**Maze-running teaching robot with two driven wheels (micromouse)**

**Who needs it and why**
- Schools and university labs that teach robot programming. They run the robots themselves and pay for repairs.
- Students must be able to see how the robot works, and a technician must be able to mend it at a bench.

**Volume and cost**
- 300 a year.
- Works cost aim: €300, computer included.

**Where it runs**
- Indoors, in the standard maze: 180 mm cells, walls 12 mm thick and 50 mm high, so passages are 168 mm wide.
- Floor joints may step by up to 0.8 mm.

**Targets**
- Turns on the spot in a cell with at least 15 mm clear of every wall.
- At most 115 mm wide and 90 mm high, for the storage trays.
- At most 900 g ready to run.
- Reaches 0.6 m/s from rest within one cell.
- Travel can be commanded in steps of 0.5 mm or finer.
- Detects walls ahead and on both sides.
- Runs 30 minutes on a charge, at 11.1 V to suit the labs' chargers.
- Withstands 80 N pressed down on top when connectors are pushed home, and a 50 N sideways knock at mid-height.

**Must fit**
- Raspberry Pi 3 Model B: 85 × 56 mm, four 2.75 mm holes on 58 × 49 mm, 2 × 20 pins at 2.54 mm pitch. Its network and USB sockets stay reachable.

**Use and repair**
- The battery comes out with no other part removed.
- Wheels, motors and computer can be changed with hand tools.
- Drive power switches off while the computer keeps running.

**Maker**
- A light sheet-metal and machining shop.
- Tooling made only for this product: €1,500 at most.
- One person assembles, with hand tools.

The designer's answer:

**What the maze asks of the drive**

Reaching 0.6 m/s within 180 mm takes 0.6² / (2 × 0.18) = 1.0 m/s². I size for 0.81 kg, so the push is 0.81 N. On a 24 mm wheel radius that is 0.81 × 0.024 / 2 = 0.01 N·m per wheel. The drive is easy; the hard limits are space, counting distance and handling loads.

**Turning inside one cell**

Two wheels on one line let the robot spin about its own middle. A plain 129 × 100 mm rectangle would sweep about 163 mm and leave under 3 mm to each wall, so arcs cut back the end corners of the deck and of the two larger boards. The widest point is a rear corner of the main board, 66 mm from the turning axis. The sweep is 132 mm and leaves 18 mm each side.

The axle must also sit near mid-length. Moved 40 mm toward one end, it would leave the other end sweeping a radius of about 105 mm, more than the passage allows.

**Counting steps instead of reading encoders**

Geared DC motors would be lighter, but 0.5 mm over a 150.8 mm circumference needs at least 302 counts a turn. That means two encoders and two gearheads to buy and repair. The cost aim decides for stepper motors with the wheel directly on the shaft: 400 half steps a turn gives 0.38 mm each.

The motor is a 42 mm square NEMA 17, 34 mm long, a size that labs can reorder easily. It gives 0.14 N·m rated and 0.18 N·m peak against the 0.01 needed. With 4 N on a wheel and a friction of 0.8, the tyre slips at 4 × 0.8 × 0.024 = 0.08 N·m, so it should slip before the motor loses steps. At 1,800°/s the robot does 5 × 150.8 = 754 mm/s.

A 48 mm long motor would widen the robot from 102 to 130 mm. At the same mass per length it would also add about 180 g, so it breaks both limits.

**A wheel radius with nothing to spare**

The 24 mm radius is half the motor (21), 0.5 of air, 1.2 of sheet and 1.3 of ground gap. Aluminium sheet as stiff as 1.2 mm stainless would be about 1.7 mm thick and take 0.5 mm from that gap. The chassis is therefore stainless 304.

Two nylon glide pads, 0.6 mm thick, support the ends, and the robot rests on the rear one. Both ends of the deck are bevelled underneath at 12°, and the pads taper at 10°. With the nose down on its pad in braking, its lip is still 1.0 mm above the floor.

**One folded sheet as frame**

Separate motor brackets would add two pieces, more screws and an alignment job. Instead the deck turns up into two motor walls and a rear wall, which has a small battery stop at one end. That is one laser-cut blank and four bends, with no special die.

The motors stand back to back 1 mm apart, but each shaft is 16 mm long, so once one motor is in, the other cannot enter its wall endways. The walls have open slots and the motors drop in from above. An 0.8 mm aluminium shim holds each motor's lower edge clear of the bend.

**The wheel joint**

A turned 9 mm spacer runs from the front bearing's inner ring to the wheel's web. It fixes the 92 mm track and leaves 2.1 mm between rim and motor screws. The aluminium wheel is held by one M2.5 set screw on the shaft's flat, reached through a hole in the rim. The rubber tyre covers that hole and fills it with a moulded peg, which stops creep. The tyre mould is the only mould made for this product.

**Stacking electronics under 90 mm**

The computer sits on top, with its sockets open and the main board beneath it. The other order fails on space: a computer at the 49.5 mm level, its 16.2 mm USB sockets, then a board with 20.3 mm upright drivers reaches 89 mm before any clearance, and it buries the computer. A small bridge board takes the 40 pins over the computer's edge and down to the main board.

A 13 mm pack laid on top would make 94 mm. It stands on edge behind the motors and slides out to the left once its strap is open and its plug drawn.

Rear posts are 5 mm aluminium hexagon, 47 mm long. The front columns are 28 mm acetal sleeves, then the sensor board, then aluminium spacers. All are turned from bar, which suits this volume without tooling.

**Seeing 50 mm walls**

Four emitters lie 35 mm above the floor and four phototransistors 27 mm, both well below the wall tops. The outer pair looks ahead and the inner pair 45° to the sides.

**Power and leads**

A three-cell 1,000 mAh pack feeds a 3 A fuse and a power toggle. A second toggle cuts only the motor rail. Six wires from each motor loop under the sensor board and rise through its notch to keyed plugs. No cable crosses a moving joint.

**What a hand does to it**

Pressing the bridge home puts 80 N on the middle of the bridge board, 28.5 mm off centre and 4 mm outside the right-hand columns. The right wheel takes 80 × 74.5 / 92 = 65 N, or 69 N with the robot's weight.
- **Deck:** at the columns, 69 × 21.5 = 1,480 N·mm. Counting only the 44 mm wall width, 1,480 / (44 × 1.2² / 6) = 140 MPa, below the roughly 205 MPa yield of 304. Beside the 22 mm opening under the motors half that width is left, and the same sum gives up to 280 MPa, above yield. Metal outside the wall width helps, by an amount not yet worked out.
- **Shaft:** 69 × 15 mm over a 4.98 mm section gives 85 MPa.
- **Front bearing:** 69 × 40 / 25 = 110 N, against about 380 N static capacity for a 625.

For the sideways knock, suppose the rear posts take everything: 25 N × 47 mm = 1,175 N·mm each. That is about 100 MPa at the drilled foot, well inside 6061-T6.

**Assembly and repair**

The glide and foam pads go on the chassis first, then the motors, spacers, wheels and tyres. The main board, sensor board, rear posts, spacers and motor leads are joined on the bench, lowered as one stack and screwed from below. The front sleeves slide in sideways before their long screws. The motor plugs, computer, bridge and battery follow.

A wheel comes off after its tyre is rolled off by hand. A motor needs its wheel off and the stack lifted.

**Check against the brief**

- **Turning clearance:** met, 18 mm.
- **Width and height:** met, 102 and 81 mm.
- **Mass:** met at about 810 g by adding the parts. The 740 g in the specification is too low and needs correcting. The motors are 440 g of it, the price of direct drive.
- **Speed within one cell:** 754 mm/s available and ample torque; torque at full speed to be tested.
- **Travel step:** met, 0.38 mm. Wheel slip goes uncounted.
- **Floor joints:** met by geometry, 1.0 mm at the worst lip; wear of the front pad reduces it, so that pad must be renewed before it loses 0.2 mm.
- **Wall detection:** directions and heights met; range to be tested.
- **Running time:** 1.0 Ah / 1.4 A estimated = 43 minutes, but not shown for constant driving: the motor rail alone can draw 1.6 A, and 30 minutes allow 2.0 A in all. The total with the computer must be worked out, and a larger pack chosen if it is higher; to be tested.
- **Supply:** met, 11.1 V. The pack is charged off the robot.
- **80 N press:** the deck at the columns, shaft and bearing hold; the deck beside its opening under the motors, and flexing of the computer's board between its spacers and of the main board under its 40-pin socket, to be tested. Before release the spread of load beside the opening must be worked out, and the opening narrowed if the stress stays above yield.
- **50 N knock:** rear posts hold; the deck round their feet and the screwed joints to be tested.
- **Computer fit and sockets:** met. The computer must be lifted to change its memory card.
- **Battery removal, hand-tool repair, separate motor switch:** met.
- **Students see how it works:** met, no housing hides the wheels, sensors or boards.
- **Cost and tooling:** not costed; parts and labour have to be priced against €300, and the mould against €1,500, before release. Steppers without encoders, the folded frame, turned posts and a single mould serve them.
- **One assembler with hand tools:** met by the order of assembly; time to be tested.

design.py (build123d, millimetres) builds the pieces and their assembly, and ends with product, the parts list, where each made piece names the folder of its shop programs. Its other words: bodies: what moves as one, the first standing still; joins: how the copies of a body hold; joints: a tree, each at 0 in the pose drawn; holds_by: the pair that keeps a setting, or hand, or load; rolls: how it runs on the floor; cables: drawn only; order: each copy with the way it comes from, and how far; show: about six seconds of the product at work; along: threaded on before the wire is fixed; in_place: wound, tied or threaded where it sits; yearly: how many are made in a year; spec: the ratings, loads, sizes and flows of such a product; drives: what moves each axis. Part 1 of 2:

FILE: design.py
"""Raspberry Pi Mouse: a two-wheeled maze robot with stepper drive and four wall sensors.

X runs along the axle to the robot's left, Y to the rear, Z up from the floor.
"""
import math

from build123d import *


# ---- Wheels ----
TYRE_D, TYRE_W, TYRE_EDGE, TYRE_STRETCH = 48, 8, 1.5, 0.5
WHEEL_W, FLANGE_D, SEAT_D, RIM_BORE, WEB_T, DISH_R = 10, 44, 42, 40, 1.5, 1
BACK_RECESS, RECESS_R = 1.5, 0.5
KNURL_W = 6  # on the seat, for the tyre to grip
WEB_TOP = BACK_RECESS + WEB_T
FLANGE_W = (WHEEL_W - TYRE_W) / 2
HUB_D, HUB_CHAMFER, WHEEL_BORE, EDGE_BREAK = 10, 0.8, 5, 0.3  # the bore is 5 H7
WINDOWS, WINDOW_D, WINDOW_PCD, SPOKE_HOLE_D, SPOKE_HOLE_PCD = 4, 12, 25, 2, 24
KEY_HOLE_D, SET_SCREW_Z = 4, 6
PEG_D, PEG_L, PEG_EDGE = 4.1, 1.3, 0.5  # the tyre's peg, squeezed into the key hole
SET_SCREW_D, SET_SCREW_PITCH, SET_SCREW_L = 2.5, 0.45, 3  # ends flush with the hub
KEY_HOLE_TURN = 28  # from straight down toward the rear
AXLE_Z, WHEEL_X = TYRE_D / 2, 41

# ---- Motors: NEMA 17 face ----
MOTOR_W, MOTOR_L, MOTOR_GAP = 42, 34, 1
MOTOR_HOLES, PILOT_D, PILOT_H = 31, 22, 2
SHAFT_D, SHAFT_L, SHAFT_FLAT = 4.98, 16, 2  # the flat lies 2 from the axis
FRONT_CAP_L, STACK_L, CAP_POCKET, BACK_IRON = 8, 16, 5, 37
STATOR_BORE, ROTOR_D, POLES, POLE_W, ROTOR_TEETH = 26, 25.7, 8, 4, 50
BEARING_D, BEARING_W, BEARING_Z = 16, 5, (-6, -31)  # 625ZZ
STACK_TOP, STACK_BOTTOM = -FRONT_CAP_L, -FRONT_CAP_L - STACK_L
MOTOR_SOCKET_Z, MOTOR_SOCKET_Y = -28, -28  # JST PH, facing forward
MOTOR_X = MOTOR_L + MOTOR_GAP / 2
SHIM_W, SHIM_T, SHIM_CORNER = 40, 0.8, 3  # keeps a motor of up to 42.3 out of a bend of up to R1.6
WHEEL_SPACER_D, WHEEL_SPACER_BORE = 7, 5.1  # from the front bearing's inner ring to the wheel's web; it sets the 92 track
WHEEL_SPACER_Z = BEARING_Z[0] + BEARING_W
WHEEL_SPACER_L = WHEEL_X + BACK_RECESS - MOTOR_X - WHEEL_SPACER_Z

# ---- Chassis ----
SHEET_T, BEND_R, GROUND_GAP = 1.2, 1.2, 1.3
BODY_W, CHASSIS_R, CORNER_R = 100, 64, 1.5
SIDE_W, SIDE_H, WALL_CORNER = 44, 43.5, 3
REAR_Y, REAR_W, REAR_H = 50, 63, 21.5
RELIEF_W, RELIEF_PAST = 2.5, 1
PILOT_SLOT_W, SLOT_LEAD, MOTOR_SCREW_HOLE = 22.2, 1, 3.4
STRAP_SLOT_W, STRAP_SLOT_H = 18, 4
POST_HOLE, POST_SINK, SUNK_HEAD_D, SINK_RIM = 2.8, 4.4, 4, 0.15  # M2.5 screws with small heads, sunk just under the surface
STOP_Z, STOP_L = (6, 18), 8  # a flange at the right end of the rear wall stops the battery
BEVEL_ANGLE, NOSE_BEVEL, TAIL_BEVEL = 12, 0.5, 0.8  # under both ends, so that they ride over a floor seam of 1
LIGHTENING_W, LIGHTENING_L, LIGHTENING_R = 48, 22, 6  # under the motors
PAD_D, PAD_T, PAD_TAPER, PAD_Y = 12, 0.6, 10, (-55, 41)  # never both on the floor: it leans 1 degree onto the rear one
DECK_Z = GROUND_GAP + SHEET_T

# ---- Computer: Raspberry Pi 3 Model B, holes 58 x 49 ----
PI_L, PI_W, PI_T, PI_FRONT = 85, 56, 1.4, -30
PI_HOLES_L, PI_HOLES_W, PI_INSET, PI_HOLE_D = 58, 49, 3.5, 2.75
CARD_L, CARD_PROUD = 15, 2.5  # microSD; it clears the drivers' backs by 0.8
FRONT_POST_Y = PI_FRONT + PI_INSET
REAR_POST_Y = FRONT_POST_Y + PI_HOLES_L
POST_X = PI_HOLES_W / 2
FRONT_POSTS = [(s * POST_X, FRONT_POST_Y) for s in (1, -1)]
REAR_POSTS = [(s * POST_X, REAR_POST_Y) for s in (1, -1)]
POSTS = FRONT_POSTS + REAR_POSTS

# ---- Posts and the stack of boards ----
PCB_T, BOARD_HOLE = 1.6, 2.7
POST_D, POST_THREAD, POST_PITCH, POST_CORE, POST_CHAMFER = 5.5, 2.5, 0.45, 2.05, 0.2
POST_BORE, POST_THREAD_L, POST_DRILL_L = 2.6, 8, 10
POST_SCREW_L, LONG_SCREW_L, SPRING_WASHER_T = 8, 35, 0.6
SUNK_CONE_H = (SUNK_HEAD_D - POST_THREAD) / 2  # the cone ends 0.25 short of the deck's top, so that it clamps before it meets a post
STANDOFF_AF, STUD_L, STUD_RELIEF_D, STUD_RELIEF_L, STUD_CHAMFER = 5, 6.6, 1.9, 1.1, 0.3  # rear posts and board spacers
DRIVE_SLOT_W, DRIVE_SLOT_H = 1.2, 0.9  # in the top of each computer spacer, as on a DIN 546 round nut
FRONT_POST_L, REAR_POST_L, PI_SPACER_L = 28, 47, 12
BOARD_SPACER_L = REAR_POST_L - FRONT_POST_L - PCB_T
SENSOR_Z = DECK_Z + FRONT_POST_L
MAIN_Z = DECK_Z + REAR_POST_L
MAIN_TOP = MAIN_Z + PCB_T
PI_TOP = MAIN_TOP + PI_SPACER_L + PI_T

# ---- Pin connectors, 2.54 pitch ----
PITCH, PIN_W, PIN_HOLE, PAD_RING, HEADER_H, TAIL_L = 2.54, 0.64, 1, 1.8, 2.5, 1.5
GRIP = 0.02  # how far a spring contact or a plug's rib is pressed
SOCKET_H, TALL_SOCKET_H, SOCKET_DEPTH, PIN_REACH, CONTACT_ROOT = 8.5, 11, 6.5, 6, 1.5
GPIO_ROWS, LINK_ROWS = 20, 4
GPIO_AT = (-POST_X, FRONT_POST_Y + PI_HOLES_L / 2)
RISER_AT = (GPIO_AT[0] - 3.5 * PITCH, GPIO_AT[1])
LINKS = [(s * 37, -40) for s in (1, -1)]
BRIDGE_Z = PI_TOP + HEADER_H + SOCKET_H

# ---- Main board ----
MAIN_R, MAIN_FRONT, MAIN_REAR = 68, -60, 65
OPTION_HOLE_D, OPTION_HOLES = 3.2, [(s * 30, -47.5) for s in (1, -1)]
DRIVERS = [(s * 17, -35.75) for s in (1, -1)]  # the middle of the rear row of leads
DRIVER_W, DRIVER_H, DRIVER_T, DRIVER_STANDOFF, DRIVER_TAB_T = 31, 16, 4.8, 4.3, 1.7  # SLA7070MRT
DRIVER_LEADS, DRIVER_PITCH, DRIVER_ROW_GAP, DRIVER_LEAD_HOLE = 23, 1.27, 4.5, 1
CAPACITOR_AT = (0, -47)
BUTTONS = [(40, -21.5 + 17 * k) for k in range(3)]
TOGGLES = [(38.4, 38), (46, 38)]  # power, motors
TOGGLE_THROW, TOGGLE_H, TOGGLE_PIVOT, TOGGLE_HOLE = 13, 9.2, 12.5, 1.1
TOGGLE_LEGS = [(x, y) for x in (-1.6, 1.6) for y in (-4.2, 4.2)]
TRIMMERS = [(s * 42.7, 22.2) for s in (1, -1)]
CHOKE_AT = (21, 9.5)
LAMPS = [(-23, -50), (-7, -55), (7, -55), (23, -50)]
MOTOR_SOCKETS = [(s * 12, -27) for s in (1, -1)]  # JST XH under the board
BATTERY_SOCKET_AT = (-41, 40)  # JST VH under the board
PH_PITCH, XH_PITCH, XH_HOLE, VH_PITCH, VH_HOLE, MOTOR_WIRES = 2, 2.5, 0.95, 3.96, 1.7, 6
XH_MATED, VH_MATED, PH_PROUD = 9.8, 16.5, 3
XH_FLOOR, XH_FRONT, XH_BACK, XH_RIB = 2, -1.6, 2.6, -2.3  # the plug's nose, its two faces and its keys

# ---- Sensor board ----
SENSOR_R, SENSOR_FRONT, SENSOR_REAR = 65, -62, -24.5
EAR_X, EAR_Y, NOTCH_X, NOTCH_Y = 30, -22, 19.5, -34  # ears for the posts, notch for the motor leads
PLUG_ROOM_X, PLUG_ROOM_Y = 10, -37  # room to draw the motor plugs
SENSORS = [(46, -29, 5), (7, -51, 45), (-7, -51, -45), (-46, -29, -5)]  # emitter's leads, and its aim from straight ahead
EMITTER_H, EMITTER_SET, RECEIVER_H, RECEIVER_AHEAD, RECEIVER_SET, OPTO_HOLE = 3.3, 4, 3.3, 2.6, 2, 0.9

# ---- Bridge board ----
BRIDGE_X, BRIDGE_Y, BRIDGE_TAB = (-36.5, -20.5), (-35.5, 37.5), (-28, 51.5)

# ---- Battery ----
BATTERY_L, BATTERY_T, BATTERY_H, STRAP_W, STRAP_T = 62, 13, 40, 16, 1  # three 404060 cells
CUSHION_L, CUSHION_T, CUSHION_X, LINER_H, LINER_Z = 24, 1, 20, 20, 14  # foam keeps the pouch off the steel
STOP_PAD_W, STOP_PAD_T = 6.5, 2
BALANCE_WIRES, BALANCE_Z = 4, 33  # the charger's JST XH plug is stowed behind the pack, under the strap
BATTERY_AT = (0, REAR_Y - CUSHION_T - BATTERY_T / 2, DECK_Z + CUSHION_T)

ON_BASE = (Align.CENTER, Align.CENTER, Align.MIN)
HANGING = (Align.CENTER, Align.CENTER, Align.MAX)
CUT = Mode.SUBTRACT


def block(x0, x1, y0, y1, z0, z1, mode=Mode.ADD):
    """A box between two corners."""
    with Locations(((x0 + x1) / 2, (y0 + y1) / 2, (z0 + z1) / 2)):
        Box(abs(x1 - x0), abs(y1 - y0), abs(z1 - z0), mode=mode)


def disc(d, z0, z1, mode=Mode.ADD):
    """A cylinder on the Z axis between two heights."""
    with Locations((0, 0, (z0 + z1) / 2)):
        Cylinder(d / 2, abs(z1 - z0), mode=mode)


def patch(x0, x1, y0, y1, mode=Mode.ADD):
    """A rectangle between two corners."""
    with Locations(((x0 + x1) / 2, (y0 + y1) / 2)):
        Rectangle(abs(x1 - x0), abs(y1 - y0), mode=mode)


def corners(sketch, *points):
    """The corners of a sketch that lie at these points."""
    return [sketch.vertices().sort_by_distance(point)[0] for point in points]


def row(count, pitch):
    """Evenly spaced offsets about zero."""
    return [(k - (count - 1) / 2) * pitch for k in range(count)]


def pin_grid(rows, at=(0, 0)):
    """Pin centres of a double-row connector in the order of their numbers."""
    return [(at[0] + x, at[1] + y) for y in row(rows, PITCH) for x in (PITCH / 2, -PITCH / 2)]


def driver_leads(at=(0, 0)):
    """Lead centres of a driver; the odd leads are cranked forward."""
    return [(at[0] + x, at[1] - DRIVER_ROW_GAP * (k % 2 == 0)) for k, x in enumerate(row(DRIVER_LEADS, DRIVER_PITCH))]


def toggle_pins(at=(0, 0)):
    """Three terminals, then the four legs of the bracket."""
    return [(at[0] + x, at[1] + y) for x, y in [(0, y) for y in row(3, PITCH)] + TOGGLE_LEGS]


def socket_pins(at, count, pitch):
    return [(at[0] + x, at[1]) for x in row(count, pitch)]


def xh_half(poles):
    """Half the width of a JST XH plug over its finger rim."""
    return row(poles, XH_PITCH)[-1] + 2.35


BATTERY_PLUS, BATTERY_MINUS = socket_pins(BATTERY_SOCKET_AT, 2, VH_PITCH)  # circuits 1 and 2 of the VH socket


def sensor_place(sensor, ahead=0):
    """A frame on the sensor board whose -Y is the beam."""
    x, y, aim = sensor
    return Pos(x, y) * Rot(0, 0, aim) * Pos(0, -ahead)


def sensor_leads(sensor, ahead=0):
    return [tuple((sensor_place(sensor, ahead) * Pos(x, 0)).position)[:2] for x in row(2, PITCH)]


# ======== Chassis ========
SIDE_X, STOP_X = MOTOR_X + SHIM_T, -BATTERY_L / 2 - STOP_PAD_T  # inner faces of the side walls and of the battery's stop
TAIL_Y = REAR_Y + SHEET_T
SIDE_FOOT = SIDE_X - BEND_R  # where the bends leave the deck
REAR_FOOT = REAR_Y - BEND_R
WALL_FOOT = SHEET_T + BEND_R  # where the walls leave the bends
STOP_FOOT = STOP_X + BEND_R  # where the stop's bend leaves the rear wall


def deck_sketch():
    notch_y = SIDE_W / 2 + RELIEF_W
    with BuildSketch() as deck:
        Circle(CHASSIS_R)
        patch(-BODY_W / 2, BODY_W / 2, -CHASSIS_R - 1, TAIL_Y, Mode.INTERSECT)
        patch(-REAR_W / 2, REAR_W / 2, REAR_FOOT, CHASSIS_R, CUT)
        for s in (1, -1):
            patch(s * SIDE_FOOT, s * BODY_W, -notch_y, notch_y, CUT)
        fillet([v for v in deck.vertices() if abs(v.X) > SIDE_X], CORNER_R)
        # Bend reliefs with round ends, shallow where the wheels' load enters the deck
        for s in (1, -1):
            for t in (1, -1):
                with Locations((s * SIDE_FOOT, t * (SIDE_W + RELIEF_W) / 2)):
                    Circle(RELIEF_W / 2, mode=CUT)
            with Locations((s * (REAR_W + RELIEF_W) / 2, REAR_FOOT + WALL_FOOT)):
                SlotCenterToCenter(2 * (RELIEF_PAST + WALL_FOOT), RELIEF_W, rotation=90, mode=CUT)
        patch(-STRAP_SLOT_W / 2, STRAP_SLOT_W / 2, REAR_FOOT - RELIEF_PAST, CHASSIS_R, CUT)
        RectangleRounded(LIGHTENING_W, LIGHTENING_L, LIGHTENING_R, mode=CUT)
        with Locations(*POSTS):
            Circle(POST_HOLE / 2, mode=CUT)
    return deck.sketch


def side_wall_sketch():
    """Heights count from the underside. The motor's pilot drops into the open slot."""
    axle = AXLE_Z - GROUND_GAP
    with BuildSketch() as wall:
        patch(-SIDE_W / 2, SIDE_W / 2, WALL_FOOT, SIDE_H)
        fillet(wall.vertices().group_by(Axis.Y)[-1], WALL_CORNER)
        patch(-PILOT_SLOT_W / 2, PILOT_SLOT_W / 2, axle, SIDE_H, CUT)
        chamfer([v for v in wall.vertices().group_by(Axis.Y)[-1] if abs(v.X) < MOTOR_HOLES / 2], SLOT_LEAD)
        with Locations((0, axle)):
            Circle(PILOT_SLOT_W / 2, mode=CUT)
            with GridLocations(MOTOR_HOLES, MOTOR_HOLES, 2, 2):
                Circle(MOTOR_SCREW_HOLE / 2, mode=CUT)
    return wall.sketch


def rear_wall_sketch():
    with BuildSketch() as wall:
        patch(-REAR_W / 2, REAR_W / 2, WALL_FOOT, REAR_H)
        fillet(wall.vertices().group_by(Axis.Y)[-1], WALL_CORNER)
        patch(-STRAP_SLOT_W / 2, STRAP_SLOT_W / 2, 0, STRAP_SLOT_H, CUT)
        patch(STOP_FOOT, 0, *STOP_Z)
    return wall.sketch


def stop_sketch():
    """From its bend toward the front."""
    with BuildSketch() as stop:
        patch(BEND_R - STOP_L, 0, *STOP_Z)
        fillet(stop.vertices().group_by(Axis.X)[0], CORNER_R)
    return stop.sketch


def under_bevel(height, end):
    """The wedge that comes off the underside, along the outline of the nose (end = -1) or the tail (end = 1)."""
    inset = {z: (height - z) / math.tan(math.radians(BEVEL_ANGLE)) for z in (0, SHEET_T)}
    with BuildPart() as keel:
        Cone(CHASSIS_R - inset[0], CHASSIS_R - inset[SHEET_T], SHEET_T, align=ON_BASE)
        for z, step in inset.items():
            with BuildSketch(Plane.XY.offset(z)):
                patch(step - BODY_W / 2, BODY_W / 2 - step, -2 * CHASSIS_R, TAIL_Y - step)
        loft(mode=Mode.INTERSECT)
    with BuildPart() as wedge:
        block(-BODY_W, BODY_W, 0, end * 2 * CHASSIS_R, 0, SHEET_T)
        add(keel.part, mode=CUT)
    return wedge.part


def make_chassis():
    """One sheet: the deck, two motor walls and the wall of the battery bay with its stop."""
    deck, side_wall, rear_wall, stop = deck_sketch(), side_wall_sketch(), rear_wall_sketch(), stop_sketch()
    bevels = [under_bevel(NOSE_BEVEL, -1), under_bevel(TAIL_BEVEL, 1)]
    with BuildPart() as chassis:
        extrude(deck, SHEET_T, dir=(0, 0, 1))
        for s in (1, -1):
            with BuildSketch(Plane.YZ.offset(s * SIDE_FOOT)):
                patch(-SIDE_W / 2, SIDE_W / 2, 0, SHEET_T)
            revolve(axis=Axis((s * SIDE_FOOT, 0, WALL_FOOT), (0, -s, 0)), revolution_arc=90)
            extrude(Plane.YZ.offset(s * SIDE_X) * side_wall, SHEET_T, dir=(s, 0, 0))
        with BuildSketch(Plane.XZ.offset(-REAR_FOOT)):
            for s in (1, -1):
                patch(s * STRAP_SLOT_W / 2, s * REAR_W / 2, 0, SHEET_T)
        revolve(axis=Axis((0, REAR_FOOT, WALL_FOOT), (1, 0, 0)), revolution_arc=90)
        extrude(Plane.XZ.offset(-REAR_Y) * rear_wall, SHEET_T, dir=(0, 1, 0))
        with BuildSketch(Plane.YZ.offset(STOP_FOOT)):
            patch(REAR_Y, TAIL_Y, *STOP_Z)
        revolve(axis=Axis((STOP_FOOT, REAR_FOOT, 0), (0, 0, 1)), revolution_arc=90)
        extrude(Pos(STOP_X, REAR_FOOT) * (Plane.YZ * stop), SHEET_T, dir=(-1, 0, 0))
        for bevel in bevels:
            add(bevel, mode=CUT)
        with Locations(*POSTS):
            Cone(POST_SINK / 2, POST_HOLE / 2, (POST_SINK - POST_HOLE) / 2, align=ON_BASE, mode=CUT)
    return chassis.part


def make_motor_shim():
    """Sits on the motor's pilot, between its face and the wall."""
    with BuildPart() as shim:
        with BuildSketch():
            RectangleRounded(SHIM_W, SHIM_W, SHIM_CORNER)
            Circle(PILOT_SLOT_W / 2, mode=CUT)
            with GridLocations(MOTOR_HOLES, MOTOR_HOLES, 2, 2):
                Circle(MOTOR_SCREW_HOLE / 2, mode=CUT)
        extrude(amount=SHIM_T)
    return shim.part


# ======== Wheels ========
def make_wheel():
    """Z = 0 is the face toward the motor; the dish opens outward."""
    flange, seat, rim, hub, bore = FLANGE_D / 2, SEAT_D / 2, RIM_BORE / 2, HUB_D / 2, WHEEL_BORE / 2
    with BuildPart() as wheel:
        with BuildSketch(Plane.XZ) as section:
            patch(bore, flange, 0, WHEEL_W)
            patch(bore, rim, 0, BACK_RECESS, CUT)
            patch(hub, rim, WEB_TOP, WHEEL_W, CUT)
            patch(seat, flange, FLANGE_W, WHEEL_W - FLANGE_W, CUT)
            fillet(corners(section, (hub, WEB_TOP), (rim, WEB_TOP)), DISH_R)
            fillet(corners(section, (rim, BACK_RECESS)), RECESS_R)
            chamfer(corners(section, (hub, WHEEL_W)), HUB_CHAMFER)
            chamfer(corners(section, (bore, BACK_RECESS), (bore, WHEEL_W), (rim, 0), (rim, WHEEL_W), (flange, 0), (flange, WHEEL_W)), EDGE_BREAK)
        revolve(axis=Axis.Z)
        with PolarLocations(WINDOW_PCD / 2, WINDOWS):
            Hole(WINDOW_D / 2)
        with PolarLocations(SPOKE_HOLE_PCD / 2, WINDOWS, start_angle=180 / WINDOWS):
            Hole(SPOKE_HOLE_D / 2)
        # The set screw's thread, and the way for its key through the rim
        with Locations(Pos(0, 0, SET_SCREW_Z) * Rot(0, 90, 0)):
            disc(SET_SCREW_D, 0, hub + 1, CUT)
            disc(KEY_HOLE_D, rim - 1, flange, CUT)
    return wheel.part


def make_wheel_spacer():
    with BuildPart() as spacer:
        disc(WHEEL_SPACER_D, 0, WHEEL_SPACER_L)
        disc(WHEEL_SPACER_BORE, 0, WHEEL_SPACER_L, CUT)
        chamfer(spacer.edges().filter_by(GeomType.CIRCLE).group_by(SortBy.RADIUS)[0], EDGE_BREAK)
    return spacer.part


def make_tyre():
    """Moulded smaller than its knurled seat. Its peg keys it to the rim, so that it can't creep; it rolls off by hand to free the key hole."""
    # Stretched on, the tread grows by 0.4 across, most of which the load squashes out again; it is drawn as moulded
    with BuildPart() as tyre:
        with BuildSketch(Plane.XZ) as section:
            patch((SEAT_D - TYRE_STRETCH) / 2, TYRE_D / 2, 0, TYRE_W)
            fillet(section.vertices().group_by(Axis.X)[-1], TYRE_EDGE)
        revolve(axis=Axis.Z)
        with Locations(Pos(0, 0, SET_SCREW_Z - FLANGE_W) * Rot(0, 90, 0)):
            disc(PEG_D, SEAT_D / 2 - PEG_L, SEAT_D / 2)
        fillet(tyre.faces().filter_by(Axis.X).edges(), PEG_EDGE)
    return tyre.part


# ======== Posts: each column is clamped from below by a screw in metal, and from above by a computer spacer on a stud ========
def sleeve(length, bore):
    with BuildPart() as body:
        disc(POST_D, 0, length)
        disc(bore, 0, length, CUT)
        chamfer(body.edges().filter_by(GeomType.CIRCLE), POST_CHAMFER)
    return body.part


def standoff(length):
    """Hexagon bar with an M2.5 thread in its foot and an M2.5 stud on its shoulder."""
    with BuildPart() as body:
        with BuildSketch():
            RegularPolygon(STANDOFF_AF / 2, 6, major_radius=False)
        extrude(amount=length)
        disc(STUD_RELIEF_D, length, length + STUD_RELIEF_L)
        disc(POST_THREAD, length + STUD_RELIEF_L, length + STUD_L)
        chamfer(body.edges().group_by(Axis.Z)[-1], STUD_CHAMFER)
        disc(POST_THREAD, 0, POST_THREAD_L, CUT)
        disc(POST_CORE, 0, POST_DRILL_L, CUT)
        chamfer(body.edges().filter_by(GeomType.CIRCLE).group_by(Axis.Z)[0], POST_CHAMFER)
    return body.part


def make_front_post():
    """A plain sleeve on the long screw."""
    return sleeve(FRONT_POST_L, POST_BORE)


def make_rear_post():
    return standoff(REAR_POST_L)


def make_board_spacer():
    return standoff(BOARD_SPACER_L)


def make_computer_spacer():
    """Tapped through; a flat screwdriver runs it onto its stud, to 0.2 N m."""
    blank = sleeve(PI_SPACER_L, POST_THREAD)
    with BuildPart() as spacer:
        add(blank)
        block(-DRIVE_SLOT_W / 2, DRIVE_SLOT_W / 2, -POST_D, POST_D, PI_SPACER_L - DRIVE_SLOT_H, PI_SPACER_L, CUT)
    return spacer.part


# ======== Circuit boards: bare, underside at Z = 0 ========
def board(outline, holes):
    with BuildPart() as laminate:
        with BuildSketch():
            add(outline)
            for d, centres in holes:
                with Locations(*centres):
                    Circle(d / 2, mode=CUT)
        extrude(amount=PCB_T)
    return laminate.part


def main_outline():
    with BuildSketch() as outline:
        Rectangle(BODY_W, 2 * MAIN_R)
        for y in (MAIN_FRONT + MAIN_R, MAIN_REAR - MAIN_R):
            with Locations((0, y)):
                Circle(MAIN_R, mode=Mode.INTERSECT)
    return outline.sketch


def make_main_board():
    return board(main_outline(), [
        (BOARD_HOLE, POSTS),
        (OPTION_HOLE_D, OPTION_HOLES),
        (PIN_HOLE, pin_grid(GPIO_ROWS, RISER_AT) + [p for at in LINKS for p in pin_grid(LINK_ROWS, at)]),
        (DRIVER_LEAD_HOLE, [p for at in DRIVERS for p in driver_leads(at)]),
        (TOGGLE_HOLE, [p for at in TOGGLES for p in toggle_pins(at)]),
        (XH_HOLE, [p for at in MOTOR_SOCKETS for p in socket_pins(at, MOTOR_WIRES, XH_PITCH)]),
        (VH_HOLE, socket_pins(BATTERY_SOCKET_AT, 2, VH_PITCH))])


def sensor_outline():
    with BuildSketch() as outline:
        patch(-BODY_W / 2, BODY_W / 2, SENSOR_FRONT - 1, SENSOR_REAR)
        patch(-EAR_X, EAR_X, SENSOR_REAR, EAR_Y)
        with Locations((0, SENSOR_FRONT + SENSOR_R)):
            Circle(SENSOR_R, mode=Mode.INTERSECT)
        patch(-NOTCH_X, NOTCH_X, NOTCH_Y, 0, CUT)
        patch(-PLUG_ROOM_X, PLUG_ROOM_X, PLUG_ROOM_Y, 0, CUT)
        fillet([v for v in outline.vertices() if abs(v.X) < EAR_X + 1 and v.Y > PLUG_ROOM_Y - 1], 1)
    return outline.sketch


def make_sensor_board():
    return board(sensor_outline(), [
        (BOARD_HOLE, FRONT_POSTS),
        (PIN_HOLE, [p for at in LINKS for p in pin_grid(LINK_ROWS, at)]),
        (OPTO_HOLE, [p for s in SENSORS for ahead in (0, RECEIVER_AHEAD) for p in sensor_leads(s, ahead)])])


def bridge_outline():
    with BuildSketch() as outline:
        patch(*BRIDGE_X, *BRIDGE_Y)
        patch(BRIDGE_X[0], BRIDGE_TAB[0], BRIDGE_Y[1], BRIDGE_TAB[1])
        fillet(corners(outline, (BRIDGE_TAB[0], BRIDGE_Y[1])), 1)
    return outline.sketch


BRIDGE_HOLES = [p for p in POSTS if p[0] < 0]


def make_bridge_board():
    return board(bridge_outline(), [(BOARD_HOLE, BRIDGE_HOLES), (PIN_HOLE, pin_grid(GPIO_ROWS, GPIO_AT) + pin_grid(GPIO_ROWS, RISER_AT))])


def motor_section(corner):
    with BuildSketch() as section:
        Rectangle(MOTOR_W, MOTOR_W)
        chamfer(section.vertices(), corner)
    return section.sketch


def octagon(across):
    with BuildSketch() as section:
        RegularPolygon(across / 2, POLES, major_radius=False, rotation=180 / POLES)
    return section.sketch


def make_motor_front_cap():
    section, pocket = motor_section(3.5), octagon(BACK_IRON + 0.4)
    with BuildPart() as cap:
        extrude(section, FRONT_CAP_L, dir=(0, 0, -1))
        chamfer(cap.edges().group_by(Axis.Z)[-1], 0.5)
        extrude(Pos(0, 0, STACK_TOP) * pocket, CAP_POCKET, dir=(0, 0, 1), mode=CUT)
        disc(PILOT_D, BEARING_Z[0], PILOT_H)
        disc(BEARING_D, BEARING_Z[0], BEARING_Z[0] + BEARING_W, CUT)
        disc(9, -MOTOR_L, PILOT_H, CUT)
        with GridLocations(MOTOR_HOLES, MOTOR_HOLES, 2, 2):
            disc(3, STACK_TOP, 0, CUT)
    return cap.part


def make_motor_rear_cap():
    section, pocket = motor_section(3.5), octagon(BACK_IRON + 0.4)
    with BuildPart() as cap:
        extrude(Pos(0, 0, -MOTOR_L) * section, MOTOR_L + STACK_BOTTOM, dir=(0, 0, 1))
        chamfer(cap.edges().group_by(Axis.Z)[0], 0.4)
        extrude(Pos(0, 0, STACK_BOTTOM) * pocket, CAP_POCKET + 2, dir=(0, 0, -1), mode=CUT)
        disc(PILOT_D, -MOTOR_L + 1, BEARING_Z[1] + BEARING_W)
        disc(BEARING_D, BEARING_Z[1] - 0.8, STACK_BOTTOM, CUT)
        disc(9, -MOTOR_L, STACK_BOTTOM, CUT)
        block(-8.1, 8.1, -MOTOR_W, -BACK_IRON / 2, -32, STACK_BOTTOM, CUT)
        block(-8.1, 8.1, -MOTOR_W, -15, -32, -30, CUT)
        with GridLocations(MOTOR_HOLES, MOTOR_HOLES, 2, 2):
            disc(3.2, -MOTOR_L, STACK_BOTTOM, CUT)
            disc(5.8, -MOTOR_L, -MOTOR_L + 2.5, CUT)
    return cap.part


def make_motor_stator():
    """Eight poles of six teeth."""
    section, window, bore = motor_section(5.5), octagon(BACK_IRON), STATOR_BORE / 2
    with BuildPart() as stator:
        with BuildSketch(Plane.XY.offset(STACK_BOTTOM)):
            add(section)
            add(window, mode=CUT)
            Circle(bore + 1.3)
            with PolarLocations(0, POLES):
                patch(0, BACK_IRON / 2 + 1, -POLE_W / 2, POLE_W / 2)
            Circle(bore, mode=CUT)
            with PolarLocations(bore, POLES, start_angle=180 / POLES):
                Rectangle(4, 1.5, mode=CUT)
            for turn in row(5, 360 / ROTOR_TEETH):
                with PolarLocations(bore, POLES, start_angle=turn):
                    Rectangle(1.2, 0.9, mode=CUT)
            with GridLocations(MOTOR_HOLES, MOTOR_HOLES, 2, 2):
                Circle(1.6, mode=CUT)
        extrude(amount=STACK_L)
    return stator.part


def make_coil_former():
    """Lies on an end of the stator and carries the coils' heads."""
    outside, inside = octagon(BACK_IRON + 0.2), octagon(BACK_IRON - 1.2)
    with BuildPart() as former:
        with BuildSketch():
            add(outside)
            add(inside, mode=CUT)
        extrude(amount=4)
        with PolarLocations(0, POLES):
            block(14, BACK_IRON / 2, -POLE_W / 2, POLE_W / 2, 0, 0.8)
            block(13.6, 14.4, -4.4, 4.4, 0, 4)
    return former.part


def make_motor_coil():
    """Round the pole on +X, about the middle of the stack."""
    with BuildPart() as coil:
        with BuildSketch(Plane.YZ.offset(14.5)):
            RectangleRounded(POLE_W + 6, STACK_L + 7.2, 3)
            Rectangle(POLE_W, STACK_L + 1.6, mode=CUT)
        extrude(amount=3.3)
    return coil.part


def make_insulating_sheet():
    outside = octagon(BACK_IRON)
    with BuildPart() as sheet:
        extrude(outside, 0.2, dir=(0, 0, -1))
        disc(STATOR_BORE, -1, 1, CUT)
        block(-8.1, 8.1, -MOTOR_W, -18, -1, 1, CUT)
    return sheet.part


def make_terminal_board():
    with BuildPart() as terminals:
        block(-8, 8, MOTOR_SOCKET_Y + 1, -15.5, MOTOR_SOCKET_Z - 3.7, MOTOR_SOCKET_Z - 2.7)
    return terminals.part


def make_motor_socket():
    with BuildPart() as socket:
        with Locations((0, MOTOR_SOCKET_Y, MOTOR_SOCKET_Z)):
            block(-8, 8, 0, 9.3, -2.7, 2.7)
            block(-7, 7, 0, 5, -2.1, 2.1, CUT)
            block(-4, 4, 0, 5, 0, 2.7, CUT)
    return socket.part


def make_case_screw():
    with BuildPart() as screw:
        disc(5.5, 0, 2.2)
        fillet(screw.edges().group_by(Axis.Z)[-1], 0.9)
        disc(3, -26.5, 0)
        with PolarLocations(0, 2, angular_range=180):
            block(-1.5, 1.5, -0.35, 0.35, 0.8, 2.2, CUT)
    return screw.part


def make_wave_washer():
    with BuildPart() as washer:
        disc(BEARING_D - 0.4, -0.8, 0)
        disc(12, -0.8, 0, CUT)
    return washer.part


def make_bearing_outer_ring():
    with BuildPart() as ring:
        disc(BEARING_D, 0, BEARING_W)
        disc(13.4, 0, BEARING_W, CUT)
        disc(13.4, 0.3, BEARING_W - 0.3)
        disc(8.6, 0, BEARING_W, CUT)
    return ring.part


def make_bearing_inner_ring():
    with BuildPart() as ring:
        disc(8.5, 0, BEARING_W)
        disc(SHAFT_D, 0, BEARING_W, CUT)
    return ring.part


def make_motor_shaft():
    with BuildPart() as shaft:
        disc(SHAFT_D, BEARING_Z[1] - 0.5, SHAFT_L)
        chamfer(shaft.edges().group_by(Axis.Z)[-1], 0.3)
        disc(7, BEARING_Z[1] + BEARING_W, BEARING_Z[0])
        block(SHAFT_FLAT, SHAFT_D, -SHAFT_D, SHAFT_D, WHEEL_X - MOTOR_X, SHAFT_L, CUT)
    return shaft.part


def make_rotor_stack():
    """One of two toothed cups; the magnet lies in the recess at Z = 0."""
    with BuildPart() as stack:
        with BuildSketch(Plane.XY.offset(0.4)):
            Circle(ROTOR_D / 2)
            with PolarLocations(ROTOR_D / 2, ROTOR_TEETH):
                Rectangle(1.4, 0.9, mode=CUT)
            Circle(3.5, mode=CUT)
        extrude(amount=STACK_L / 2 - 0.4)
        disc(22, 0, 1.25, CUT)
    return stack.part


def make_rotor_magnet():
    with BuildPart() as magnet:
        disc(22, -1.25, 1.25)
        disc(7, -1.25, 1.25, CUT)
    return magnet.part


# ======== Connectors (bought): Z = 0 is the board's face, the tails go down through it ========
def strip(rows, height):
    """The moulding of a double-row connector, grooved between its positions."""
    with BuildPart() as body:
        with BuildSketch():
            Rectangle(2 * PITCH, rows * PITCH)
            with GridLocations(2 * PITCH, PITCH, 2, rows + 1):
                Rectangle(0.3, 0.3, rotation=45, mode=CUT)
        extrude(amount=height)
    return body.part


def header_base(rows):
    body = strip(rows, HEADER_H)
    with BuildPart() as base:
        add(body)
        with Locations(*pin_grid(rows)):
            Box(PIN_W, PIN_W, HEADER_H, align=ON_BASE, mode=CUT)
    return base.part


def header_pins(rows, height, soldered=True):
    with BuildPart() as pins:
        with Locations(*pin_grid(rows)):
            block(-PIN_W / 2, PIN_W / 2, -PIN_W / 2, PIN_W / 2, -(PCB_T + TAIL_L) * soldered, height)
    return pins.part


def socket_body(rows, height):
    with BuildPart() as body:
        Box(2 * PITCH, rows * PITCH + 0.4, height, align=ON_BASE)
        with Locations(*[(x, y, height) for x, y in pin_grid(rows)]):
            Box(PIN_W - GRIP, PIN_W - GRIP, SOCKET_DEPTH, align=HANGING, mode=CUT)
        with Locations(*pin_grid(rows)):
            Box(PIN_W - GRIP, PIN_W - GRIP, CONTACT_ROOT, align=ON_BASE, mode=CUT)
    return body.part


def socket_tails(rows):
    with BuildPart() as tails:
        with Locations(*pin_grid(rows)):
            block(-PIN_W / 2, PIN_W / 2, -PIN_W / 2, PIN_W / 2, -PCB_T - TAIL_L, CONTACT_ROOT)
    return tails.part


def make_sensor_header():
    return header_base(LINK_ROWS)


def make_sensor_header_pins():
    return header_pins(LINK_ROWS, BOARD_SPACER_L - TALL_SOCKET_H + PIN_REACH)


def make_sensor_socket():
    return socket_body(LINK_ROWS, TALL_SOCKET_H)


def make_sensor_socket_tails():
    return socket_tails(LINK_ROWS)


def make_riser_header():
    return header_base(GPIO_ROWS)


def make_riser_header_pins():
    return header_pins(GPIO_ROWS, BRIDGE_Z - MAIN_TOP - TALL_SOCKET_H + PIN_REACH)


def make_riser_socket():
    return socket_body(GPIO_ROWS, TALL_SOCKET_H)


def make_bridge_socket():
    return socket_body(GPIO_ROWS, SOCKET_H)


def make_long_socket_tails():
    return socket_tails(GPIO_ROWS)


def solder(centres):
    """The fillets round the pins that come up through a board."""
    with BuildPart() as fillets:
        with Locations(*centres):
            Cone(PAD_RING / 2, PIN_HOLE / 2, 1, align=ON_BASE)
            Box(PIN_W + 0.04, PIN_W + 0.04, 1, align=ON_BASE, mode=CUT)
    return fillets.part


def make_bridge_solder():
    return solder(pin_grid(GPIO_ROWS, GPIO_AT) + pin_grid(GPIO_ROWS, RISER_AT))


def make_main_solder():
    return solder([p for at in LINKS for p in pin_grid(LINK_ROWS, at)])


def make_sensor_solder():
    return solder([p for s in SENSORS for p in sensor_leads(s, RECEIVER_AHEAD)])


def make_lead_socket():
    """JST B6B-XH-A, with two keyways in its -Y wall."""
    with BuildPart() as socket:
        block(-8.7, 8.7, -2.35, 3.4, 0, 7)
        block(-7.9, 7.9, -1.6, 2.6, 2, 7, CUT)
        with GridLocations(5 * XH_PITCH, 0, 2, 1):
            block(-0.75, 0.75, -2.35, 0, 3, 7, CUT)
        with Locations(*socket_pins((0, 0), MOTOR_WIRES, XH_PITCH)):
            Box(0.6, 0.6, PCB_T + TAIL_L, align=HANGING)
    return socket.part


def xh_plug(poles):
    """JST XHP, as it sits in a socket."""
    half = xh_half(poles)
    with BuildPart() as plug:
        block(0.7 - half - GRIP, half - 0.7 + GRIP, XH_FRONT - GRIP, XH_BACK + GRIP, XH_FLOOR, XH_MATED)
        block(-half, half, XH_FRONT, XH_BACK, XH_MATED - 1, XH_MATED)
        with GridLocations((poles - 1) * XH_PITCH, 0, 2, 1):
            block(-0.6, 0.6, XH_RIB, 0, 3.2, XH_MATED)
        with Locations(*socket_pins((0, 0), poles, XH_PITCH)):
            disc(1.6, XH_MATED - 3, XH_MATED, CUT)
    return plug.part


def make_lead_plug():
    return xh_plug(MOTOR_WIRES)


def make_balance_plug():
    return xh_plug(BALANCE_WIRES)


def make_motor_plug():
    """JST PHR-6, as it sits in the motor's socket."""
    with BuildPart() as plug:
        with Locations((0, MOTOR_SOCKET_Y, MOTOR_SOCKET_Z)):
            block(-7 - GRIP, 7 + GRIP, -PH_PROUD, 5, -2.1 - GRIP, 2.1 + GRIP)
            block(-3.9, 3.9, -PH_PROUD, 4.5, 0, 2.7)
            block(-7.7, 7.7, -PH_PROUD, 1 - PH_PROUD, -2.1, 2.1)
            with Locations(*[Pos(x, -PH_PROUD, 0) * Rot(-90, 0, 0) for x in row(MOTOR_WIRES, PH_PITCH)]):
                disc(1.5, 0, 3, CUT)
    return plug.part


def make_battery_socket():
    """JST B2P-VH, with its locking wall."""
    with BuildPart() as socket:
        block(-3.95, 3.95, -2, 4.8, 0, 3.2)
        block(-2.7, 2.7, -3, -2, 0, 9.4)
        with BuildSketch(Plane.YZ):
            Polygon((-3, 9.4), (-3.6, 8), (-3, 8), align=None)
        extrude(amount=2.7, both=True)
        with Locations(*socket_pins((0, 0), 2, VH_PITCH)):
            block(-0.57, 0.57, -0.57, 0.57, -PCB_T - 2, 10.9)
    return socket.part


def make_battery_plug():
    """JST VHR-2N."""
    with BuildPart() as plug:
        block(-3.95, 3.95, -1.95, 4.8, 3.2, VH_MATED)
        block(-2, 2, -4.4, 0, 13, 14)
        block(-2, 2, -4.4, -3.7, 6.5, VH_MATED)
        with BuildSketch(Plane.YZ):
            Polygon((-3.7, 6.5), (-3.1, 7.95), (-3.7, 7.95), align=None)
        extrude(amount=2, both=True)
        with Locations(*socket_pins((0, 0), 2, VH_PITCH)):
            block(-0.6, 0.6, -0.6, 0.6, 0, 11.2, CUT)
            disc(2.2, VH_MATED - 4, VH_MATED, CUT)
    return plug.part


# ======== Parts on the main board (bought) ========
DRIVER_BACK, DRIVER_TOP = 2.45, DRIVER_STANDOFF + DRIVER_H


def driver_tab():
    """The heat spreader, whose two ears stand bare at the upper corners."""
    with BuildPart() as tab:
        with BuildSketch(Plane.XZ.offset(-DRIVER_BACK)) as plate:
            patch(-DRIVER_W / 2, DRIVER_W / 2, DRIVER_TOP - 6.1, DRIVER_TOP)
            chamfer(plate.vertices().group_by(Axis.Y)[-1], 0.8)
            patch(-8.2, 8.2, DRIVER_TOP - 1, DRIVER_TOP, CUT)
            patch(-DRIVER_W / 2 + 1.5, DRIVER_W / 2 - 1.5, DRIVER_STANDOFF + 2, DRIVER_TOP - 3)
            with Locations((-12.2, DRIVER_TOP - 3), (12.2, DRIVER_TOP - 3)):
                Circle(1.6, mode=CUT)
        extrude(amount=DRIVER_TAB_T)
    return tab.part


def make_driver():
    tab = driver_tab()
    with BuildPart() as body:
        with BuildSketch(Plane.XZ.offset(-DRIVER_BACK)) as front:
            patch(-DRIVER_W / 2, DRIVER_W / 2, DRIVER_STANDOFF, DRIVER_TOP - 6.1)
            patch(-8.2, 8.2, DRIVER_STANDOFF, DRIVER_TOP)
            fillet([v for v in front.vertices() if abs(v.X) < 9 and v.Y < DRIVER_TOP - 1], 2)
        extrude(amount=DRIVER_T)
        chamfer(body.faces().sort_by(Axis.Y)[0].edges(), 0.4)
        with Locations(Pos(0, DRIVER_BACK - DRIVER_T, DRIVER_TOP - 2.6) * Rot(90, 0, 0)):
            disc(2.4, -0.1, 0, CUT)  # the ejector's mark
        add(tab, mode=CUT)
    return body.part


def make_driver_leads():
    tab, tail = driver_tab(), -PCB_T - TAIL_L
    with BuildPart() as frame:
        add(tab)
        for x, y in driver_leads():
            with BuildSketch(Plane.YZ.offset(x - 0.3)):
                if y:
                    Polygon((0.25, DRIVER_STANDOFF), (-0.25, DRIVER_STANDOFF), (-0.25, 3.6), (y - 0.25, 2.6), (y - 0.25, tail),
                            (y + 0.25, tail), (y + 0.25, 2.2), (0.25, 3.2), align=None)
                else:
                    patch(-0.25, 0.25, tail, DRIVER_STANDOFF)
            extrude(amount=0.6, dir=(1, 0, 0))
        with Locations(*driver_leads()):
            Cone(0.8, 0.4, 0.7, align=ON_BASE)  # solder at each foot
    return frame.part


def make_capacitor():
    with BuildPart() as can:
        with BuildSketch(Plane.XZ) as section:
            patch(0, 5, 1.2, 10.2)
            fillet(section.vertices().group_by(Axis.X)[-1], 0.5)
            with Locations((5.3, 3)):
                Circle(0.7, mode=CUT)
        revolve(axis=Axis.Z)
        for s in (1, -1):
            block(-0.5, 0.5, s * 5.15, s * 5.9, 0, 0.4)  # the terminals' ends
    return can.part


def make_capacitor_seat():
    with BuildPart() as seat:
        with BuildSketch() as plate:
            Rectangle(10.3, 10.3)
            chamfer(plate.vertices().group_by(Axis.Y)[-1], 1.5)
        extrude(amount=1.2)
    return seat.part


def make_choke():
    with BuildPart() as choke:
        with BuildSketch() as core:
            Rectangle(12, 13)
            chamfer(core.vertices(), 1.5)
        extrude(amount=4.5)
    return choke.part


def make_choke_terminals():
    with BuildPart() as terminals:
        for s in (1, -1):
            block(-2.2, 2.2, s * 6.5, s * 6.7, 0, 1.2)
    return terminals.part


def make_trimmer():
    with BuildPart() as body:
        block(-2.25, 2.25, -2.25, 2.25, 0, 2.6)
        disc(2.5, 1.6, 2.6, CUT)
    return body.part


def make_trimmer_screw():
    """The slotted rotor and the three terminals."""
    with BuildPart() as metal:
        disc(2.5, 1.6, 2.6)
        block(-1, 1, -0.25, 0.25, 2.1, 2.6, CUT)
        block(-0.8, 0.8, -2.9, -2.25, 0, 0.6)
        with GridLocations(2.3, 0, 2, 1):
            block(-0.4, 0.4, 2.25, 2.9, 0, 0.6)
    return metal.part


def make_button():
    with BuildPart() as body:
        block(-3, 3, -3, 3, 0, 3.2)
        with GridLocations(4.4, 4.4, 2, 2):
            disc(1, 3.2, 3.9)
        for s in (1, -1):
            block(-1.2, 1.2, s * 3, s * 3.2, 1.6, 2.2)
    return body.part


def make_button_cover():
    """The steel cover and the four gull-wing legs."""
    with BuildPart() as cover:
        block(-3, 3, -3, 3, 3.2, 3.5)
        disc(3.6, 3.2, 3.5, CUT)
        with GridLocations(4.4, 4.4, 2, 2):
            disc(1, 3.2, 3.5, CUT)
        for s in (1, -1):
            with GridLocations(4.5, 0, 2, 1):
                block(-0.35, 0.35, s * 3, s * 3.3, 0, 1.8)
                block(-0.45, 0.45, s * 3, s * 4.5, 0, 0.35)
    return cover.part


def make_button_stem():
    with BuildPart() as stem:
        disc(3.5, 3.2, 5)
        fillet(stem.edges().group_by(Axis.Z)[-1], 0.3)
    return stem.part


def make_toggle():
    with BuildPart() as body:
        block(-2.55, 2.55, -4, 4, 0.8, TOGGLE_H - 0.4)
        for s in (1, -1):
            block(s * 2.25, s * 2.55, -2.9, 2.9, 3, TOGGLE_H, CUT)
            block(s * 2.25, s * 2.55, -1.8, 1.8, 3.8, 5)
    return body.part


def make_toggle_frame():
    """Bushing, cover with its two clips, support bracket and terminals."""
    tail = -PCB_T - TAIL_L
    with BuildPart() as frame:
        block(-2.55, 2.55, -4.4, 4.4, TOGGLE_H - 0.4, TOGGLE_H)
        disc(5, TOGGLE_H, TOGGLE_H + 5.5)
        chamfer(frame.edges().group_by(Axis.Z)[-1], 0.25)
        disc(3.8, TOGGLE_H + 1.5, TOGGLE_H + 5.5, CUT)
        for s in (1, -1):
            block(s * 2.25, s * 2.55, -2.9, 2.9, 3, TOGGLE_H)
            block(s * 2.25, s * 2.55, -1.8, 1.8, 3.8, 5, CUT)
            block(-2.55, 2.55, s * 4, s * 4.4, 0, TOGGLE_H)
            block(-0.4, 0.4, s * 4.4, s * 4.65, 3.8, TOGGLE_H - 0.6)
            with Locations(Pos(0, s * 4.4, 2.2) * Rot(90, 0, 0)):
                disc(1.6, -0.25, 0.25)
        with Locations(*toggle_pins()):
            block(-0.38, 0.38, -0.2, 0.2, tail, 0.8)
    return frame.part


def make_toggle_lever():
    """About its ball."""
    with BuildPart() as lever:
        Sphere(1.8)
        Cone(0.95, 1.3, 10.5, align=ON_BASE)
        with Locations((0, 0, 10.5)):
            Sphere(1.3)
    return lever.part


# ======== Wall sensors (bought): beam along -Y, Z = 0 on the board ========
def bent_leads(height, reach):
    """Two leads that rise through the board and turn forward into the part."""
    with BuildPart() as leads:
        for x in row(2, PITCH):
            with BuildLine(Plane.YZ.offset(x)):
                FilletPolyline((0, -PCB_T - 1), (0, height), (-reach, height), radius=1)
            with BuildSketch(Plane.XY.offset(-PCB_T - 1)):
                with Locations((x, 0)):
                    Circle(0.25)
            sweep()
    return leads.part


def make_emitter():
    """Lamp of 5 mm, with the room of its anvil."""
    with BuildPart() as lamp:
        with Locations(Pos(0, -EMITTER_SET, EMITTER_H) * Rot(90, 0, 0)):
            disc(5.8, 0, 1)
            disc(5, 0, 6.2)
            with Locations((0, 0, 6.2)):
                Sphere(2.5)
        with Locations((0, -EMITTER_SET, EMITTER_H)):
            block(-1.6, 1.6, -4, 0, -0.3, 0.3, CUT)
    return lamp.part


def make_emitter_leads():
    leads = bent_leads(EMITTER_H, EMITTER_SET + 1)
    with BuildPart() as frame:
        add(leads)
        with Locations((0, -EMITTER_SET, EMITTER_H)):
            block(-1.6, 0.5, -4, -0.5, -0.3, 0.3)
            block(0.9, 1.6, -3.6, -0.5, -0.3, 0.3)
        with GridLocations(PITCH, 0, 2, 1):
            Cone(0.8, 0.3, 0.7, align=ON_BASE)  # solder at each foot
    return frame.part


def make_receiver():
    """Phototransistor in a TO-18 can."""
    leads = bent_leads(RECEIVER_H, RECEIVER_SET + 0.2)
    with BuildPart() as can:
        add(leads)
        with Locations(Pos(0, -RECEIVER_SET, RECEIVER_H) * Rot(90, 0, 0)):
            disc(5.4, 0, 0.5)
            disc(4.7, 0, 5.2)
            disc(3.6, 4.4, 5.2, CUT)
    return can.part


def make_receiver_lens():
    with BuildPart() as lens:
        with Locations(Pos(0, -RECEIVER_SET, RECEIVER_H) * Rot(90, 0, 0)):
            disc(3.6, 4.4, 6.2)
        fillet(lens.edges().filter_by(GeomType.CIRCLE).group_by(Axis.Y)[0], 1.1)
    return lens.part


# ======== Computer (bought): X along the board from the card end, Y from the video edge, Z = 0 its top ========
USB_AT, NETWORK_AT, MOUTH_X = (29, 47), 10.25, PI_L + 2
HUB_CHIP_AT, HUB_CHIP_W = (59.8, 34.3), 9

PORT_CHIPS = [(56, 44.5), (61.5, 44.5), (21, 9)]


def make_computer():
    with BuildPart() as laminate:
        with BuildSketch():
            RectangleRounded(PI_L, PI_W, 3, align=(Align.MIN, Align.MIN))
            with Locations((PI_INSET + PI_HOLES_L / 2, PI_W / 2)):
                with GridLocations(PI_HOLES_L, PI_HOLES_W, 2, 2):
                    Circle(PI_HOLE_D / 2, mode=CUT)
            with Locations(*socket_pins((60.4, 47.5), 2, PITCH)):
                Circle(PIN_HOLE / 2, mode=CUT)  # for a reset button
        extrude(amount=-PI_T)
    return laminate.part


def make_usb_shell():
    """Stacked USB-A socket; the mouth is at X = 0."""
    with BuildPart() as shell:
        block(-17.2, 0, -6.6, 6.6, 0, 15.6)
        fillet(shell.edges().filter_by(Axis.X).group_by(Axis.Z)[-1], 0.6)
        block(-16.9, 0, -6.3, 6.3, 0, 15.3, CUT)
        block(-17.2, 0, -6.3, 6.3, 0, 2.6, CUT)
        for z in (5.5, 8.2, 12):
            block(-17.4, -17.2, -4.2, 4.2, z - 0.3, z + 0.3)
        block(-0.3, 0.4, -5.6, 5.6, 15.4, 16.2)
        for s in (1, -1):
            block(-0.3, 0.4, s * 6.4, s * 7.3, 2, 14.4)
            # Spring fingers in the top and the sides, and the seam of the back
            with Locations((0, s * 3, 0)):
                block(-7.5, -1.2, -1.5, 1.5, 15, 16, CUT)
                block(-7.6, -2.4, -0.9, 0.9, 15.3, 15.6)
            block(-17, -16.5, s * 1.4, s * 5, 15, 16, CUT)
            for z in (4, 12):
                block(-7.5, -1.4, s * 6.3, s * 7, z - 1.4, z + 1.4, CUT)
                block(-7.6, -2.4, s * 6.3, s * 6.6, z - 0.8, z + 0.8)
            # The back's flap round each side, and the dimples that hold the insert
            block(-17.2, -14.8, s * 6.6, s * 6.8, 3, 9.5)
            with Locations(*[Pos(x, s * 6.6, z) * Rot(90, 0, 0) for x, z in ((-11.4, 12.2), (-3.2, 9.6))]):
                disc(1.2, -0.2, 0.2, CUT)
    return shell.part


def make_usb_insert():
    with BuildPart() as insert:
        block(-16.9, -0.2, -6.3, 6.3, 0, 15.3)
        for z in (1.6, 10.1):
            block(-9, 0, -6.1, 6.1, z, z + 4.9, CUT)
            block(-9, -0.8, -5.5, 5.5, z + 2.6, z + 4.4)
        with GridLocations(0, 2.6, 1, 4):
            block(-16.9, -16, -0.6, 0.6, 0, 2.6, CUT)
    return insert.part


def make_network_socket():
    with BuildPart() as shell:
        block(-21.3, 0, -8, 8, 0, 13.5)
        fillet(shell.edges().filter_by(Axis.X).group_by(Axis.Z)[-1], 0.4)
        block(-15, 0, -5.9, 5.9, 4, 11, CUT)
        block(-15, 0, -3, 3, 1.2, 4, CUT)
        for s in (1, -1):
            # Seams of the folded shield, and its latches
            block(-21.1, -20.7, s * 0.8, s * 6.4, 13.2, 14, CUT)
            block(-8, -0.3, s * 7.5, s * 7.8, 13.2, 14, CUT)
            block(-21.3, -18, s * 7.8, s * 8, 11, 11.4, CUT)
            block(-20.1, -19.1, s * 7.7, s * 8, 2.6, 3.6, CUT)
    return shell.part


def make_video_socket():
    """HDMI type A; the mouth is at Y = 0."""
    with BuildPart() as shell:
        with BuildSketch(Plane.XZ):
            Polygon((-7.3, 6.3), (-7.3, 2.4), (-5.4, 0.8), (5.4, 0.8), (7.3, 2.4), (7.3, 6.3), align=None)
        extrude(amount=11.6, dir=(0, 1, 0))
        with BuildSketch(Plane.XZ):
            Polygon((-6.9, 5.9), (-6.9, 2.6), (-5.25, 1.2), (5.25, 1.2), (6.9, 2.6), (6.9, 5.9), align=None)
        extrude(amount=8, dir=(0, 1, 0), mode=CUT)
        for s in (1, -1):
            with Locations((s * 4.4, 0, 0)):
                block(-1.2, 1.2, 1.6, 6.6, 5.9, 7, CUT)
                block(-0.7, 0.7, 2.2, 6.7, 5.9, 6.3)
            for y in (3, 9):
                block(s * 6.9, s * 7.3, y, y + 1.6, 0, 3)
            # A spring finger in each side, and the dimples that hold the insert
            block(s * 6.9, s * 7.3, 1.6, 6.6, 3.3, 5.1, CUT)
            block(s * 6.9, s * 7.3, 2.2, 6.7, 3.7, 4.7)
            with Locations((s * 3.8, 9.2, 0)):
                disc(1.2, 6, 6.3, CUT)
    return shell.part


def make_video_insert():
    with BuildPart() as tongue:
        block(-6.8, 6.8, 5, 8, 2.7, 5.8)
        block(-5.6, 5.6, 1, 8, 3.1, 4.4)
    return tongue.part


def make_power_socket():
    """Micro USB."""
    with BuildPart() as shell:
        block(-3.75, 3.75, 0, 5.6, 0, 2.7)
        block(-4, 4, 0, 0.5, 0, 3)
        fillet(shell.edges().filter_by(Axis.Y).group_by(Axis.Z)[-1], 0.5)
        block(-3.45, 3.45, 0, 4, 0.4, 2.35, CUT)
        with GridLocations(4.4, 0, 2, 1):
            block(-0.4, 0.4, 1.6, 2.8, 2, 3, CUT)
    return shell.part


def make_audio_socket():
    with BuildPart() as jack:
        block(-3.5, 3.5, 0, 12.5, 0, 5.8)
        with GridLocations(5, 0, 2, 1):
            block(-0.6, 0.6, 7, 11.5, 4.6, 6, CUT)
        with Locations(Pos(0, 0, 3) * Rot(90, 0, 0)):
            disc(6, 0, 2.5)
            disc(3.6, -11, 2.5, CUT)
    return jack.part


def make_audio_clip():
    with BuildPart() as clip:
        block(-3.7, 3.7, 0.2, 3.2, 0, 6)
        block(-1.8, 1.8, 3.2, 6, 5.8, 6)
        block(-3.5, 3.5, 0, 4, 0, 5.8, CUT)
        with GridLocations(5, 0, 2, 1):
            block(-0.6, 0.6, 9.5, 11.5, 4.6, 5.8)  # the contacts' tops
    return clip.part


def make_ribbon_socket():
    with BuildPart() as socket:
        block(-1.5, 1.5, -10.5, 10.5, 0, 4.4)
    return socket.part


def make_ribbon_pins():
    with BuildPart() as pins:
        with GridLocations(0, 1, 1, 15):
            block(-2.6, -1.5, -0.2, 0.2, 0, 0.4)
    return pins.part


def make_ribbon_latch():
    with BuildPart() as latch:
        block(-1.6, 1.9, -11.3, 11.3, 4.4, 5.5)
        block(-1.6, 0, -8.2, 8.2, 4.4, 5.5, CUT)
    return latch.part


def make_ribbon_film():
    with BuildPart() as film:
        block(-1.5, 0, -8, 8, 4.4, 5.5)
    return film.part


def chips(table):
    """Packages (x, y, length, width, height); a negative height hangs under the board."""
    with BuildPart() as packages:
        for x, y, length, width, height in table:
            z = -PI_T * (height < 0)
            block(x - length / 2, x + length / 2, y - width / 2, y + width / 2, z, z + height)
    return packages.part


def make_computer_chips():
    return chips([(27, 32, 14, 14, 1.1), (*HUB_CHIP_AT, HUB_CHIP_W, HUB_CHIP_W, 0.9), (37, 32, 12, 12, -0.9), (10.5, 18.3, 4, 4, 2), (5.5, 9.5, 3.6, 3.6, 1.8),
                  (8, 14, 3, 3, 0.9), (15.5, 8.5, 4.3, 3.6, 2.2), (21, 2.8, 3, 1.5, 1.1), (25, 13.5, 1.4, 2, 1),
                  (20, 15.5, 1.4, 1.4, 0.8), *[(*at, 1.6, 3, 1.1) for at in PORT_CHIPS], (44.5, 35.3, 1.4, 1.4, 0.8), (13, 38, 3, 3, -0.6)])


def make_chip_leads():
    with BuildPart() as leads:
        with Locations(HUB_CHIP_AT), PolarLocations(HUB_CHIP_W / 2, 4), GridLocations(0, 0.5, 1, 16):
            block(0, 0.5, -0.13, 0.13, 0, 0.25)
        with Locations(*PORT_CHIPS), PolarLocations(0.8, 2), GridLocations(0, 0.95, 1, 3):
            block(0, 0.6, -0.2, 0.2, 0, 0.6)
    return leads.part


def make_computer_capacitors():
    large = [(66.5, 50.5, 2, 3.2, 1.6), (67.3, 27.5, 2.5, 3.2, 1.8), (66.5, 23, 3.2, 1.6, 1.6), (18, 19, 2, 1.25, 1.2), (18, 12.6, 2, 1.25, 1.2),
             (15.3, 15.6, 2.5, 2.5, 1.2), (12, 14, 2, 1.25, 1.2), (4.8, 14.5, 1.25, 2, 1.2), (17.6, 16.3, 1, 2, 1)]
    small = [(53.5, y) for y in (29, 32.5, 37, 40)] + [(x, 27) for x in (55, 57, 59, 63.5, 65)] + [(x, 40) for x in (43, 45.5, 48, 50)]
    small += [(48, 37), (50, 36), (47.5, 33.5), (49, 30.5), (46.5, 28.5), (43.5, 31.5), (41, 33.5), (39, 34.5), (39.5, 28.5), (36, 25), (31, 41), (29, 49), (14.5, 49), (11.5, 49)]
    return chips(large + [(x, y, 1, 0.5, 0.5) for x, y in small])


def make_computer_header():
    return header_base(GPIO_ROWS)


def make_computer_header_pins():
    return header_pins(GPIO_ROWS, HEADER_H + PIN_REACH, soldered=False)


def make_card_slot():
    with BuildPart() as slot:
        block(1.5, 14, -6.2, 6.2, -1.4, 0)
        block(0, CARD_L - CARD_PROUD, -5.5, 5.5, -1.05 + GRIP, -0.25, CUT)
    return slot.part


def make_memory_card():
    with BuildPart() as card:
        block(-CARD_PROUD, CARD_L - CARD_PROUD, -5.5, 5.5, -1.05, -0.25)
    return card.part


# ======== Battery, pads and screws (bought) ========
def make_battery():
    with BuildPart() as pack:
        Box(BATTERY_L, BATTERY_T, BATTERY_H, align=ON_BASE)
        fillet(pack.edges(), 1.5)
    return pack.part
